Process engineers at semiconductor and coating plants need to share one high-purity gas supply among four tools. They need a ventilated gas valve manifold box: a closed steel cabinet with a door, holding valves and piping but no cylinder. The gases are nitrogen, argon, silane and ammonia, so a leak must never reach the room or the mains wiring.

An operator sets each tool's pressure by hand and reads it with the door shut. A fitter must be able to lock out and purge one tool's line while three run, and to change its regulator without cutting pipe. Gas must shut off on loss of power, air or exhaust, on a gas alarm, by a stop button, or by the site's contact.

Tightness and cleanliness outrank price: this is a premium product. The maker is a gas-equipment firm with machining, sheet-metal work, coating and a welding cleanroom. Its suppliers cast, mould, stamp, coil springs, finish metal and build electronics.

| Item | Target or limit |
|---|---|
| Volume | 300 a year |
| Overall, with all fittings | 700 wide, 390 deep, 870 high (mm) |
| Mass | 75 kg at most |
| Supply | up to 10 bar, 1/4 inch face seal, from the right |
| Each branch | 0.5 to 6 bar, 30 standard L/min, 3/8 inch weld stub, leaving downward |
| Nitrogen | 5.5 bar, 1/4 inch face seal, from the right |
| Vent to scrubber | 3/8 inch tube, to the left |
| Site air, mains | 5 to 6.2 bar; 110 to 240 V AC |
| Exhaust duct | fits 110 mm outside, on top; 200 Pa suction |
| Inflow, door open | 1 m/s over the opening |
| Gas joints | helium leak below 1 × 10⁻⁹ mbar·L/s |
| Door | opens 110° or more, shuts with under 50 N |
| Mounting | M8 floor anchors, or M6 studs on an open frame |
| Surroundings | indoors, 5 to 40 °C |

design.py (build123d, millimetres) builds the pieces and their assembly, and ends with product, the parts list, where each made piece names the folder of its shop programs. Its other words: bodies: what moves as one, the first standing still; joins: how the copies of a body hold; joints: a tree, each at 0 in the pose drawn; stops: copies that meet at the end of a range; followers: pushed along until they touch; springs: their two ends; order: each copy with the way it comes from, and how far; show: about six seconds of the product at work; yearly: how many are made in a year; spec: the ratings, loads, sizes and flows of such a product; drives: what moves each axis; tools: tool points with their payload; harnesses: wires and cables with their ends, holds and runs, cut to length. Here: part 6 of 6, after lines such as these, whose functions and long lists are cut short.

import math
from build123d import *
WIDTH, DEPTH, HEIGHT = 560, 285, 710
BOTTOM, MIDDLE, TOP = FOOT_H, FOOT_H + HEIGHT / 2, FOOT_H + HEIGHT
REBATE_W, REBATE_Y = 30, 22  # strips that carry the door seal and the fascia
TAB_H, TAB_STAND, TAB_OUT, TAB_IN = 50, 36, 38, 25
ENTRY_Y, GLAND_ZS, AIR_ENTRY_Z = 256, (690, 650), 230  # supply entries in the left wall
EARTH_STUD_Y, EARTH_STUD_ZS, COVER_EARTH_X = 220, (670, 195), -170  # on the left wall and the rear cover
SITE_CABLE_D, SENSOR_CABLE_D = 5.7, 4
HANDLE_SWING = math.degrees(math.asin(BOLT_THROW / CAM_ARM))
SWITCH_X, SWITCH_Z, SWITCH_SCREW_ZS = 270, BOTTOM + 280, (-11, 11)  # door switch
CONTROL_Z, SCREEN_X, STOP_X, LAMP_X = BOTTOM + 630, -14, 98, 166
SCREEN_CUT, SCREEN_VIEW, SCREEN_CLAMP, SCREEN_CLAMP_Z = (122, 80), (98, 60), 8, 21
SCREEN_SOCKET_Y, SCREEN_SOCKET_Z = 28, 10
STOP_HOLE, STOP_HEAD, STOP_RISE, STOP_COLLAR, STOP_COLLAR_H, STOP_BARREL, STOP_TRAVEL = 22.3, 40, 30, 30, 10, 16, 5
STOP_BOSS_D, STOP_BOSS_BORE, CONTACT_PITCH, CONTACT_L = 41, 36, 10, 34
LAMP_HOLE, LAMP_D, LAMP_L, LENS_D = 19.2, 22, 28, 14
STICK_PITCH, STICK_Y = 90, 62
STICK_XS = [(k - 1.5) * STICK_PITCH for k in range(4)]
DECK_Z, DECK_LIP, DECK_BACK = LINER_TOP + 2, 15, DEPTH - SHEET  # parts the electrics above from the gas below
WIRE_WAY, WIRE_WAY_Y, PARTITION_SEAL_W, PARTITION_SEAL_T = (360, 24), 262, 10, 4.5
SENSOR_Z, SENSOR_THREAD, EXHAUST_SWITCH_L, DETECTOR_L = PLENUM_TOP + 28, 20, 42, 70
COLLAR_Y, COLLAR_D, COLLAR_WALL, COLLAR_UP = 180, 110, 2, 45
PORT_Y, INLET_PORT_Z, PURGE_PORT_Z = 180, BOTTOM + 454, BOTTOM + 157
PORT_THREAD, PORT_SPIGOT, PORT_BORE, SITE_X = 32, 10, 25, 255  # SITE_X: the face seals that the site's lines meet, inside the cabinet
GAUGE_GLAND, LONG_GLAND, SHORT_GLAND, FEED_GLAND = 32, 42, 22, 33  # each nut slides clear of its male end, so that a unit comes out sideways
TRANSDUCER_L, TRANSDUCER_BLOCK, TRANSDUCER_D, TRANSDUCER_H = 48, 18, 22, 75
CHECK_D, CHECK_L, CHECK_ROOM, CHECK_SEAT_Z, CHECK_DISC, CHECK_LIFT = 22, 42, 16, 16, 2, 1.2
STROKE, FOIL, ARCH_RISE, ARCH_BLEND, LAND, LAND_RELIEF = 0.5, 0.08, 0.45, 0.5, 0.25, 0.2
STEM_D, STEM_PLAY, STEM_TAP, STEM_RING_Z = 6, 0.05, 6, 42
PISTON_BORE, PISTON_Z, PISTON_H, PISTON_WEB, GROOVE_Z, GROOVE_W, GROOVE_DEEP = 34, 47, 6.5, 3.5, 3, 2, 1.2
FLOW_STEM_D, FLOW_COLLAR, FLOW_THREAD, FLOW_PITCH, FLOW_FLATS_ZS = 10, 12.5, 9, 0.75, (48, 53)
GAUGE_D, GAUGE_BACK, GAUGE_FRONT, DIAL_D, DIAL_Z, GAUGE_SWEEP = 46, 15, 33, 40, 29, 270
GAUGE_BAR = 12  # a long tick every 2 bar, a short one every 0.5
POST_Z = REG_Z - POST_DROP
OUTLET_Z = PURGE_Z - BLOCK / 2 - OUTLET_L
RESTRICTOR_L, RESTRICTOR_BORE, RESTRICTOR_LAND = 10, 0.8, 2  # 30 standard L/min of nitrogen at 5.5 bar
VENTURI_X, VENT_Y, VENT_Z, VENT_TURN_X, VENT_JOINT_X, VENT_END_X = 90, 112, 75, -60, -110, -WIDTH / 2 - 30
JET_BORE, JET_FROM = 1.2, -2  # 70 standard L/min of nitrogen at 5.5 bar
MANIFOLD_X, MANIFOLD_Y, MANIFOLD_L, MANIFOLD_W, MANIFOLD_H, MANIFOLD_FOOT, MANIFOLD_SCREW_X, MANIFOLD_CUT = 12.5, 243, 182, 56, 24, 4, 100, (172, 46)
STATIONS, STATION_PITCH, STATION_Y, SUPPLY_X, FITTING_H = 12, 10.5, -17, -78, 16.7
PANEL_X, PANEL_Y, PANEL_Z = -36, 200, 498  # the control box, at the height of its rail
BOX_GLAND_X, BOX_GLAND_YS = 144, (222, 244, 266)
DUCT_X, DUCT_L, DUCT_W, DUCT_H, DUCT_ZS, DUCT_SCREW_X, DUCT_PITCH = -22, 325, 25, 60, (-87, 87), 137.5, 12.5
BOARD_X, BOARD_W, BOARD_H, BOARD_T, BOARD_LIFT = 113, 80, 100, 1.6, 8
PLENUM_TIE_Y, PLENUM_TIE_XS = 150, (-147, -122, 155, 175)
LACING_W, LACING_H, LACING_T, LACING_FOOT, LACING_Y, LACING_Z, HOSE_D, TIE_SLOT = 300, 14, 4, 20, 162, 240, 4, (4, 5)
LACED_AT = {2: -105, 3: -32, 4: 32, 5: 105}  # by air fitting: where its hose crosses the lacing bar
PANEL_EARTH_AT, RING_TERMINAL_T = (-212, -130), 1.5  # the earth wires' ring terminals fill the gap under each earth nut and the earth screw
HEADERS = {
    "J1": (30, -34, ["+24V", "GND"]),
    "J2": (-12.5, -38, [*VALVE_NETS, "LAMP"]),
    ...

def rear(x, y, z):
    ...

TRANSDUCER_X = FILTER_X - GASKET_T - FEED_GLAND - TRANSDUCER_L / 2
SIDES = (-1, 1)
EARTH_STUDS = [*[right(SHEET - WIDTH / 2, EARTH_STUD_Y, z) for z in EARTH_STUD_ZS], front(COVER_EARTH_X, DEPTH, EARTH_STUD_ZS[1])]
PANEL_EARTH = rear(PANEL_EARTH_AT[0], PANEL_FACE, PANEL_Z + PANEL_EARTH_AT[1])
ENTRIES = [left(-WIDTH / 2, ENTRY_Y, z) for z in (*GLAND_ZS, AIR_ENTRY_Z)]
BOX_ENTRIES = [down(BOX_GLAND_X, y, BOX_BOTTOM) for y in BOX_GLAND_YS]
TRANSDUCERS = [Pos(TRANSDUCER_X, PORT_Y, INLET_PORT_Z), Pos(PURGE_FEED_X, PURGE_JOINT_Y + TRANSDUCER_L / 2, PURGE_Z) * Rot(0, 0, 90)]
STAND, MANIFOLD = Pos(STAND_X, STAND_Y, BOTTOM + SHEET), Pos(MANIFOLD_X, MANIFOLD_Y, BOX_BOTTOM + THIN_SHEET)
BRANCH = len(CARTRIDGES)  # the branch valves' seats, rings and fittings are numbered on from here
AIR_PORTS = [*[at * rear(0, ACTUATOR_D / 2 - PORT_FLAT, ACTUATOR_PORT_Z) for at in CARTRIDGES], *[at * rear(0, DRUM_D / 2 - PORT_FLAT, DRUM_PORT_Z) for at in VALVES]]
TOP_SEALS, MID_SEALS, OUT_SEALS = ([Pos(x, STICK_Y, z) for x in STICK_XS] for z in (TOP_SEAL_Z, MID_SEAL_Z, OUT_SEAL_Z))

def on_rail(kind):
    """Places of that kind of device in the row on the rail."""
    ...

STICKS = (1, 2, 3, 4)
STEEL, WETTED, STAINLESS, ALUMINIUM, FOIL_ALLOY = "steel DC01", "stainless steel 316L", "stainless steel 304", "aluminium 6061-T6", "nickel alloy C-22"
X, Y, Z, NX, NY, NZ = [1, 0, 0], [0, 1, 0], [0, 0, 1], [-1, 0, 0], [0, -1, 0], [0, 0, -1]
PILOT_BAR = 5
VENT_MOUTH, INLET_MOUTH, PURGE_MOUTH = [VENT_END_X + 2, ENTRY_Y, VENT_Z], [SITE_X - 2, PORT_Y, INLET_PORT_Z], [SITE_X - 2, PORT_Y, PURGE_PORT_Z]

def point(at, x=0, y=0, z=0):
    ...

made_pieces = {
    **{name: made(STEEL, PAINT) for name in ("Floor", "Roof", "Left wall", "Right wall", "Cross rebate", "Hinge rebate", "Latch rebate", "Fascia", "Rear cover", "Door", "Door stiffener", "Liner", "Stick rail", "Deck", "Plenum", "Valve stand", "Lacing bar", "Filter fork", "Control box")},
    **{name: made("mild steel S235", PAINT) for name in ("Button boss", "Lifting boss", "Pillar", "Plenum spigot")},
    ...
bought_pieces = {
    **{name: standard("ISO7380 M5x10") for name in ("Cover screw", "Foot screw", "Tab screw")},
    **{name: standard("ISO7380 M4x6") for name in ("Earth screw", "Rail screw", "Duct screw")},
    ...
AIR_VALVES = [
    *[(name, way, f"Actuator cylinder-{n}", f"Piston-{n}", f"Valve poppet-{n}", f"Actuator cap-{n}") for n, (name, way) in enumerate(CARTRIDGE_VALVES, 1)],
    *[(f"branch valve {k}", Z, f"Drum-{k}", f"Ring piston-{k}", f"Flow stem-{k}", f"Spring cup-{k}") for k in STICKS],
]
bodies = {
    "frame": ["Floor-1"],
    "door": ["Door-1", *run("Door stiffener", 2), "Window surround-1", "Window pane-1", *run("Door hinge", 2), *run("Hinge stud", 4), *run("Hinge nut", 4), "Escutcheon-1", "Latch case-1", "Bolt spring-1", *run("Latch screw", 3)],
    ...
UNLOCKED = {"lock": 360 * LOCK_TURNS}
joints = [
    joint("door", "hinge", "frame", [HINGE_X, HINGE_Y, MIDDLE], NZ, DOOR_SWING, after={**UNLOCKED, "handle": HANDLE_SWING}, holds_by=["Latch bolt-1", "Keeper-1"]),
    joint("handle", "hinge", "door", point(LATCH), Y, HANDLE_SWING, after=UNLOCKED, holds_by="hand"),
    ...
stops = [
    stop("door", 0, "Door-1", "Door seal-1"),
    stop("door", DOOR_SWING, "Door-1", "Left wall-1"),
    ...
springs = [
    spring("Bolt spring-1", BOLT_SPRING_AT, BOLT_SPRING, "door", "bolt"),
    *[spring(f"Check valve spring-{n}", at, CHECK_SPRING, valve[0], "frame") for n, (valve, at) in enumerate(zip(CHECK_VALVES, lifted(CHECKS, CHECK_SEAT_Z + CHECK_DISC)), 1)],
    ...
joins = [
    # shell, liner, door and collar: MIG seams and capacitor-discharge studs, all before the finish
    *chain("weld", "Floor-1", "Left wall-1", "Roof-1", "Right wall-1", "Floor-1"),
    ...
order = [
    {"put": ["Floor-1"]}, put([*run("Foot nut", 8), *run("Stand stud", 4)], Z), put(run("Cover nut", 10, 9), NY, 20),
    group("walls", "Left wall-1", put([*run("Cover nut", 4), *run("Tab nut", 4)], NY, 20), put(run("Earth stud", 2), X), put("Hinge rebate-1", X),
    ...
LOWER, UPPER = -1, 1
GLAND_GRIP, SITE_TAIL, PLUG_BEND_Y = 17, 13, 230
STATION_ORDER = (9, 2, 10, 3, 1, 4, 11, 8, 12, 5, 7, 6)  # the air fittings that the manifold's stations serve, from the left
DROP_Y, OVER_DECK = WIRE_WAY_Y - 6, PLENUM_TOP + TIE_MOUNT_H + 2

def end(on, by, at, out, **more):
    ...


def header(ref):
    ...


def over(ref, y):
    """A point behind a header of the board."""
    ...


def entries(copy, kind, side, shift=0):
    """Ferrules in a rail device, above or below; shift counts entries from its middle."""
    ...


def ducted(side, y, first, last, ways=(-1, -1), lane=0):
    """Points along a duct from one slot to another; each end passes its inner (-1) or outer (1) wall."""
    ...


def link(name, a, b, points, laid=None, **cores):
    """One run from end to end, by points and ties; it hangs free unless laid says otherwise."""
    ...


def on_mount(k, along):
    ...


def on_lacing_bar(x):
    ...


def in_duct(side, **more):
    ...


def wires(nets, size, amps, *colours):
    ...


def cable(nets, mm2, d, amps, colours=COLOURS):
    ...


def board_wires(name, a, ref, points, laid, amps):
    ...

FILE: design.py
def board_cable(name, a, ref, points, amps, mm2=0.25, d=SENSOR_CABLE_D, laid=None, **more):
    return link(name, a, {**header(ref), **more}, [*points, over(ref, points[-1][1])], laid, **cable(HEADERS[ref][2], mm2, d, amps))


def slot_x(slot):
    return DUCT_X + slot * DUCT_PITCH


def from_front(name, a, b, mount, lead, slots, tail, cover, **cores):
    """Wires from a front control: in a sleeve over a tie mount on the plenum and down through the deck, then along the upper duct."""
    tie, (entry, *along) = on_mount(mount, Y), ducted(UPPER, DROP_Y, *slots, (1, -1))
    turn = [[x, DROP_Y, OVER_DECK] for x in dict.fromkeys((round(tie["at"][0], 1), slot_x(slots[0])))]
    return {**link(name, a, b, [], **cores), "holds": {"tie": tie, "duct": {"at": entry, "along": NZ}},
            "runs": [{"via": ["a", 0, *lead, "tie", 0, *turn, "duct"], "dressed": True, "cover": "sleeve"}, {"via": ["duct", 0, *along, *tail, "b"], **in_duct(UPPER, cover=cover)}]}


def from_site(gland, harness):
    """The cable goes on outside, and a gland grips it in the wall."""
    harness["ends"]["a"] = {"by": "open", "at": point(ENTRIES[gland - 1], z=GLAND_GRIP + SITE_TAIL), "out": X}
    harness["runs"][0]["via"][:1] = ["gland"]
    return {**harness, "holds": {"gland": {"by": f"Cable gland-{gland}", "at": point(ENTRIES[gland - 1], z=GLAND_GRIP), "along": X}}, "runs": [["a", SITE_TAIL, "gland"], *harness["runs"]]}


def hose(name, a, b, points, d=HOSE_D, bore=2.5):
    return link(name, a, b, points, cables=[{"kind": f"PU hose {d}x{bore}", "d": d, "from": "a", "to": "b"}])


def manifold_port(x):
    return end("Pilot manifold-1", "fitting", point(MANIFOLD, x, STATION_Y), NZ)


def pilot_hose(place, n):
    a, port = manifold_port((place - (STATIONS - 1) / 2) * STATION_PITCH), AIR_PORTS[n - 1]
    (x, y, z), (u, v, w) = a["at"], point(port, z=FITTING_H)
    out = [round(part) for part in Plane(port).z_dir]
    if n == 1:
        points = [[x, y - 25, z - 30], [x, 150, z - 20], [x, 125, POST_Z], on_mount(6, Z), on_mount(7, Z), [-20, 135, w - 30], [u, 130, w]]
    else:
        points = [[x, y, z - 20], *[on_lacing_bar(LACED_AT[k]) for k in LACED_AT if k == n], point(port, z=FITTING_H + 25)]
    return hose(f"Hose to {AIR_VALVES[n - 1][0]}", a, end(f"Air fitting-{n}", "fitting", (u, v, w), out), points)


def from_gas_space(name, a, gland, ref, points):
    """A sensor's cable: up through a gland in the floor of the control box, and past the duct's end to the board."""
    x, y, z = point(BOX_ENTRIES[gland - 1], z=GLAND_GRIP)
    way = [*points, [x, y, z - 30], {"by": f"Box gland-{gland}", "at": [x, y, z], "along": Z}, [x + 5, y, PANEL_Z + DUCT_ZS[0]], [x + 5, 238 + 7 * gland, PANEL_Z - BOARD_H / 2]]
    return board_cable(name, a, ref, way, 0.02, laid={"dressed": True}, fitted_in_place=True)


def transducer_lead(k):
    return end(f"Pressure transducer-{k}", "lead", point(TRANSDUCERS[k - 1], z=TRANSDUCER_H), Z)


SCREEN_SOCKETS = [end("Screen housing-1", "pluggable 3.81 2", (SCREEN_X + 0.5 - SCREEN_CUT[0] / 2, SCREEN_SOCKET_Y, CONTROL_Z + s * SCREEN_SOCKET_Z), NX, row=Z, keyed="coding pins") for s in SIDES]
CONTACTS = rear(STOP_X, STOP_BARREL + CONTACT_L, CONTROL_Z)
CONTACT_PINS = {str(k): point(CONTACTS * place) for k, place in enumerate(GridLocations(CONTACT_PITCH, CONTACT_PITCH, 2, 2), 1)}
MAINS = wires(["N", "L"], "0.75 mm2", 1, "blue", "brown")
MAINS_X, EARTH_X, BREAKER_X, SUPPLY_UNIT_X = (on_rail(kind)[0].position.X for kind in ("terminal", "earth", "breaker", "supply"))

harnesses = [
    from_site(2, link("Mains cable", None, entries("Terminal-1", "terminal", UPPER), [[-215, ENTRY_Y, GLAND_ZS[1]], [MAINS_X, WIRE_WAY_Y, DECK_Z + 10], [MAINS_X, 230, 570]], **cable(["PE", "N", "L"], 0.75, SITE_CABLE_D, 1, ("green-yellow", "blue", "brown")))),
    link("Terminals to breaker", entries("Terminal-1", "terminal", LOWER, 0.5), entries("Circuit breaker-1", "breaker", LOWER), [[MAINS_X + 2, 228, 430], [BREAKER_X, 232, 430]], {"dressed": True}, **MAINS),
    link("Breaker to supply", entries("Circuit breaker-1", "breaker", UPPER), entries("Power supply-1", "supply", UPPER), [[BREAKER_X, 230, 562], [SUPPLY_UNIT_X, 226, 562]], {"dressed": True}, **MAINS),
    link("Box earth", entries("Earth terminal-1", "earth", LOWER), end("Earth screw-1", "ring M4", point(PANEL_EARTH), Z, row=Y), [[EARTH_X, 226, 440], [PANEL_EARTH_AT[0], 205, 405]], {"dressed": True}, **wires(["PE"], "1.5 mm2", 0, "green-yellow")),
    link("Wall earth", entries("Earth terminal-1", "earth", UPPER), end("Earth stud-1", "ring M4", point(EARTH_STUDS[0]), NZ, row=X),
         [[EARTH_X, 226, 555], [EARTH_X - 3, WIRE_WAY_Y, 590], [EARTH_X - 3, WIRE_WAY_Y, 622], [-272, EARTH_STUD_Y, 622]], {"dressed": True}, **wires(["PE"], "1.5 mm2", 0, "green-yellow")),
    link("Cover earth", end("Earth stud-2", "ring M4", point(EARTH_STUDS[1]), NZ, row=X), end("Earth stud-3", "ring M4", point(EARTH_STUDS[2]), NZ, row=NY),
         [[-262, 215, 135], [-215, 210, 105], [COVER_EARTH_X, 265, 130]], **wires(["PE"], "1.5 mm2", 0, "green-yellow flex")),
    board_wires("24 V feed", entries("Power supply-1", "supply", LOWER), "J1", ducted(LOWER, 224, -8, 12, lane=3), in_duct(LOWER), 1.4),
    board_wires("Controller outputs", entries("Controller-1", "controller", LOWER, 2.5), "J2", ducted(LOWER, 240, 2, 10), in_duct(LOWER), 0.05),
    board_wires("Controller inputs", entries("Controller-1", "controller", UPPER, 4), "J3", ducted(UPPER, 238, 3, 10, lane=-3), in_duct(UPPER), 0.5),
    board_wires("Safety relay wires", entries("Safety relay-1", "relay", LOWER), "J4", ducted(LOWER, 232, -5, 11), in_duct(LOWER), 0.5),
    link("Reset wire", entries("Controller-1", "controller", UPPER, -5.5), entries("Safety relay-1", "relay", UPPER, 2.5), [[slot_x(-1), 247, 566], [slot_x(-3), 234, 566]], {"dressed": True}, **wires(["RESET"], "AWG22", 0.02)),
    board_wires("Exhaust switch wires", end("Exhaust switch-1", "lead", (slot_x(-6), COLLAR_Y + 25, SENSOR_Z), Y), "J7",
                [[slot_x(-6), DROP_Y, SENSOR_Z], *ducted(UPPER, DROP_Y, -6, 11, (1, -1), 3)], in_duct(UPPER, cover="twisted"), 0.1),
    from_front("Screen supply", SCREEN_SOCKETS[0], header("J9"), 1, [[PLENUM_TIE_XS[0], SCREEN_SOCKET_Y, CONTROL_Z - SCREEN_SOCKET_Z]], (-10, 8), [over("J9", PLUG_BEND_Y)], "twisted", **wires(HEADERS["J9"][2], "AWG22", 0.15)),
    from_front("Screen data", SCREEN_SOCKETS[1], entries("Controller-1", "controller", UPPER, -8), 2, [[PLENUM_TIE_XS[1], SCREEN_SOCKET_Y, CONTROL_Z + SCREEN_SOCKET_Z]], (-8, -2), [], "twisted", **wires(["DATA_A", "DATA_B"], "AWG22", 0.02, "green", "yellow")),
    from_front("Stop button wires", end("Stop button contacts-1", "ferrule", point(CONTACTS), Y, pins=CONTACT_PINS), entries("Safety relay-1", "relay", UPPER), 3, [point(CONTACTS, z=35)], (7, -5), [], "twisted", **wires(["S11", "S12", "S21", "S22"], "AWG22", 0.05)),
    board_wires("Lamp wires", end("Lamp bezel-1", "lead", (LAMP_X, LAMP_L, CONTROL_Z), Y), "J11",
                [[LAMP_X, 70, CONTROL_Z], on_mount(4, Y), [PLENUM_TIE_XS[3], DROP_Y, OVER_DECK], [slot_x(12), DROP_Y, OVER_DECK], [slot_x(12), DROP_Y, 555]], {"dressed": True, "cover": "twisted"}, 0.02),
    board_cable("Pilot valve cable", end("Pilot manifold-1", "D-sub 15", point(MANIFOLD, -SUPPLY_X, 0, MANIFOLD_H), Z, row=Y), "J5", [[slot_x(9), 256, 432]], 0.5, 0.14, 6, {"dressed": True}),
    board_cable("Gas detector cable", end("Gas detector-1", "lead", (slot_x(11), COLLAR_Y + 21, SENSOR_Z), Y), "J8", [[slot_x(11), DROP_Y, SENSOR_Z], [slot_x(11), DROP_Y, 565]], 0.2, laid={"dressed": True}),
    from_gas_space("Door switch cable", end("Door switch-1", "lead", (SWITCH_X, REBATE_Y, SWITCH_Z), Y), 1, "J6", [on_mount(8, Y), [SWITCH_X, 180, SWITCH_Z], [200, BOX_GLAND_YS[0], 268]]),
    from_gas_space("Purge pressure cable", transducer_lead(2), 2, "J13", [point(TRANSDUCERS[1], z=TRANSDUCER_H + 25), [185, BOX_GLAND_YS[1], 260]]),
    from_gas_space("Inlet pressure cable", transducer_lead(1), 3, "J12",
                   [[TRANSDUCER_X, PORT_Y, 588], [170, 115, 588], on_mount(5, NZ), [170, 125, 385], [175, 180, 290], [180, BOX_GLAND_YS[2], 272]]),
    from_site(1, board_cable("Remote shutdown cable", None, "J10", [[slot_x(-11), ENTRY_Y, GLAND_ZS[0]], *[[slot_x(slot), DROP_Y - 2, PANEL_Z + DUCT_ZS[1] + lane] for slot, lane in ((-11, -7), (12, 7), (12, -22))]],
                             0.5, 0.34, SITE_CABLE_D, in_duct(UPPER), fitted_in_place=True)),
    hose("Pilot air hose", end("Air bulkhead-1", "fitting", point(ENTRIES[2], z=-22), X), manifold_port(SUPPLY_X), [[-130, 245, 232], [MANIFOLD_X + SUPPLY_X, 228, 280]], 6, 4),
    *[pilot_hose(station, n) for station, n in enumerate(STATION_ORDER)],
]

product = {
    "name": "Four-branch gas valve manifold box",
    "yearly": 300,
    "pieces": {**{name: {"folder": name.lower().replace(" ", "_"), **piece} for name, piece in made_pieces.items()}, **bought_pieces},
    "bodies": bodies,
    "joins": joins,
    "joints": joints,
    "stops": stops,
    "springs": springs,
    "followers": [{"joint": "bolt", "between": ["Latch bolt-1", "Latch cam-1"], "toward": -1},
                  *[{"joint": f"poppet {k}", "between": [f"Regulator poppet-{k}", f"Diaphragm hub-{k}"], "toward": -1} for k in STICKS]],

    # the piston's push at 5 and at 6.2 bar; spring, diaphragms, gas and O-rings take up to 325 N of it, in a branch valve 365 N
    "drives": [{"joint": valve[0], "by": [valve[2], valve[3]], "rated": round(area * PILOT_BAR / 10), "peak": round(area * 0.62), "speed": 10, "brake": False}
               for valve, stem in zip(AIR_VALVES, [STEM_D] * BRANCH + [FLOW_STEM_D] * 4) for area in [math.pi / 4 * (PISTON_BORE**2 - stem**2)]],
    "tools": [],  # it carries no work, only gas
    "order": order,
    "harnesses": harnesses,
    "show": [
        {"move": UNLOCKED, "seconds": 0.4},
        {"move": {"handle": HANDLE_SWING}, "seconds": 0.4},
        {"move": {"door": 110}, "seconds": 1.3},
        {"move": {"handle": 0, "venturi valve": STROKE, "jet check": CHECK_LIFT, "vent valve": STROKE, "vent check": CHECK_LIFT, **{f"purge valve {k}": STROKE for k in STICKS}}, "seconds": 0.3},
        {"move": {"vent valve": 0, "vent check": 0, "nitrogen valve": STROKE, "purge check": CHECK_LIFT}, "seconds": 0.2},
        {"move": {"venturi valve": 0, "jet check": 0, "nitrogen valve": 0, "purge check": 0, **{f"purge valve {k}": 0 for k in STICKS}}, "seconds": 0.2},
        {"move": {"inlet valve": STROKE}, "seconds": 0.3},
        {"move": {name: value for k in STICKS for name, value in ((f"knob {k}", 180 * (k + 1)), (f"pointer {k}", GAUGE_SWEEP / GAUGE_BAR * (k + 1)), (f"diaphragm {k}", STROKE / 2))}, "seconds": 1.5},
        {"move": {"handle": HANDLE_SWING}, "seconds": 0.2},
        {"move": {"door": 0}, "seconds": 1.1},
        {"move": {"handle": 0, **{f"branch valve {k}": STROKE for k in STICKS}}, "seconds": 0.5},
        {"move": {"stop button": STOP_TRAVEL, **{valve[0]: 0 for valve in AIR_VALVES}}, "seconds": 0.3},
    ],
    "spec": {
        "size": [WIDTH + 2 * TAB_OUT, DEPTH + TAB_STAND + STOP_RISE, TOP + COLLAR_UP],
        "grams": 60000,
        "volts": 240, "watts": 60, "bar": 10, "range_c": [5, 40], "meets": ["N2", "Ar", "SiH4", "NH3"],
        "wetted": [f"{name}-1" for name, piece in (made_pieces | bought_pieces).items() if piece.get("material") in (WETTED, FOIL_ALLOY, "PCTFE") or name in ("Poppet spring", "Seal gasket")],
        "mates": [
            ["Inlet filter-1", "face seal 1/4 male", [SITE_X, PORT_Y, INLET_PORT_Z], X],
            ["Purge connector-1", "face seal 1/4 male", [SITE_X, PORT_Y, PURGE_PORT_Z], X],
            ["Vent stub-1", "tube stub 3/8", [VENT_END_X, ENTRY_Y, VENT_Z], NX],
            *[[f"Junction block-{k}", "face seal 1/4 male", [x, STICK_Y, OUTLET_Z], NZ] for k, x in zip(STICKS, STICK_XS)],
        ],
        "flows": [
            *[{"of": "nitrogen", "bar": 10, "in": INLET_MOUTH, "out": point(at, z=2 - SHORT_GLAND), "bore": 2,
               "open": {"inlet valve": STROKE, f"diaphragm {k}": STROKE, f"poppet {k}": STROKE, f"branch valve {k}": STROKE}, "shut": {"inlet valve": STROKE, f"diaphragm {k}": STROKE, f"poppet {k}": STROKE, f"branch valve {k}": 0}} for k, at in zip(STICKS, OUT_SEALS)],
            {"of": "nitrogen", "bar": 5.5, "in": PURGE_MOUTH, "out": point(OUT_SEALS[0], z=2 - SHORT_GLAND), "bore": RESTRICTOR_BORE,
             "open": {"nitrogen valve": STROKE, "purge check": CHECK_LIFT, "purge valve 1": STROKE}, "shut": {"nitrogen valve": STROKE, "purge check": CHECK_LIFT, "purge valve 1": 0}},
            {"of": "nitrogen", "bar": 5.5, "in": PURGE_MOUTH, "out": VENT_MOUTH, "bore": JET_BORE, "open": {"jet check": CHECK_LIFT, "venturi valve": STROKE}, "shut": {"jet check": CHECK_LIFT, "venturi valve": 0}},
            {"of": "nitrogen", "bar": 6, "in": point(OUT_SEALS[0], z=2 - SHORT_GLAND), "out": VENT_MOUTH, "bore": 2,
             "open": {"purge valve 1": STROKE, "vent valve": STROKE, "vent check": CHECK_LIFT}, "shut": {"purge valve 1": STROKE, "vent valve": 0, "vent check": CHECK_LIFT}},
        ],
    },
}
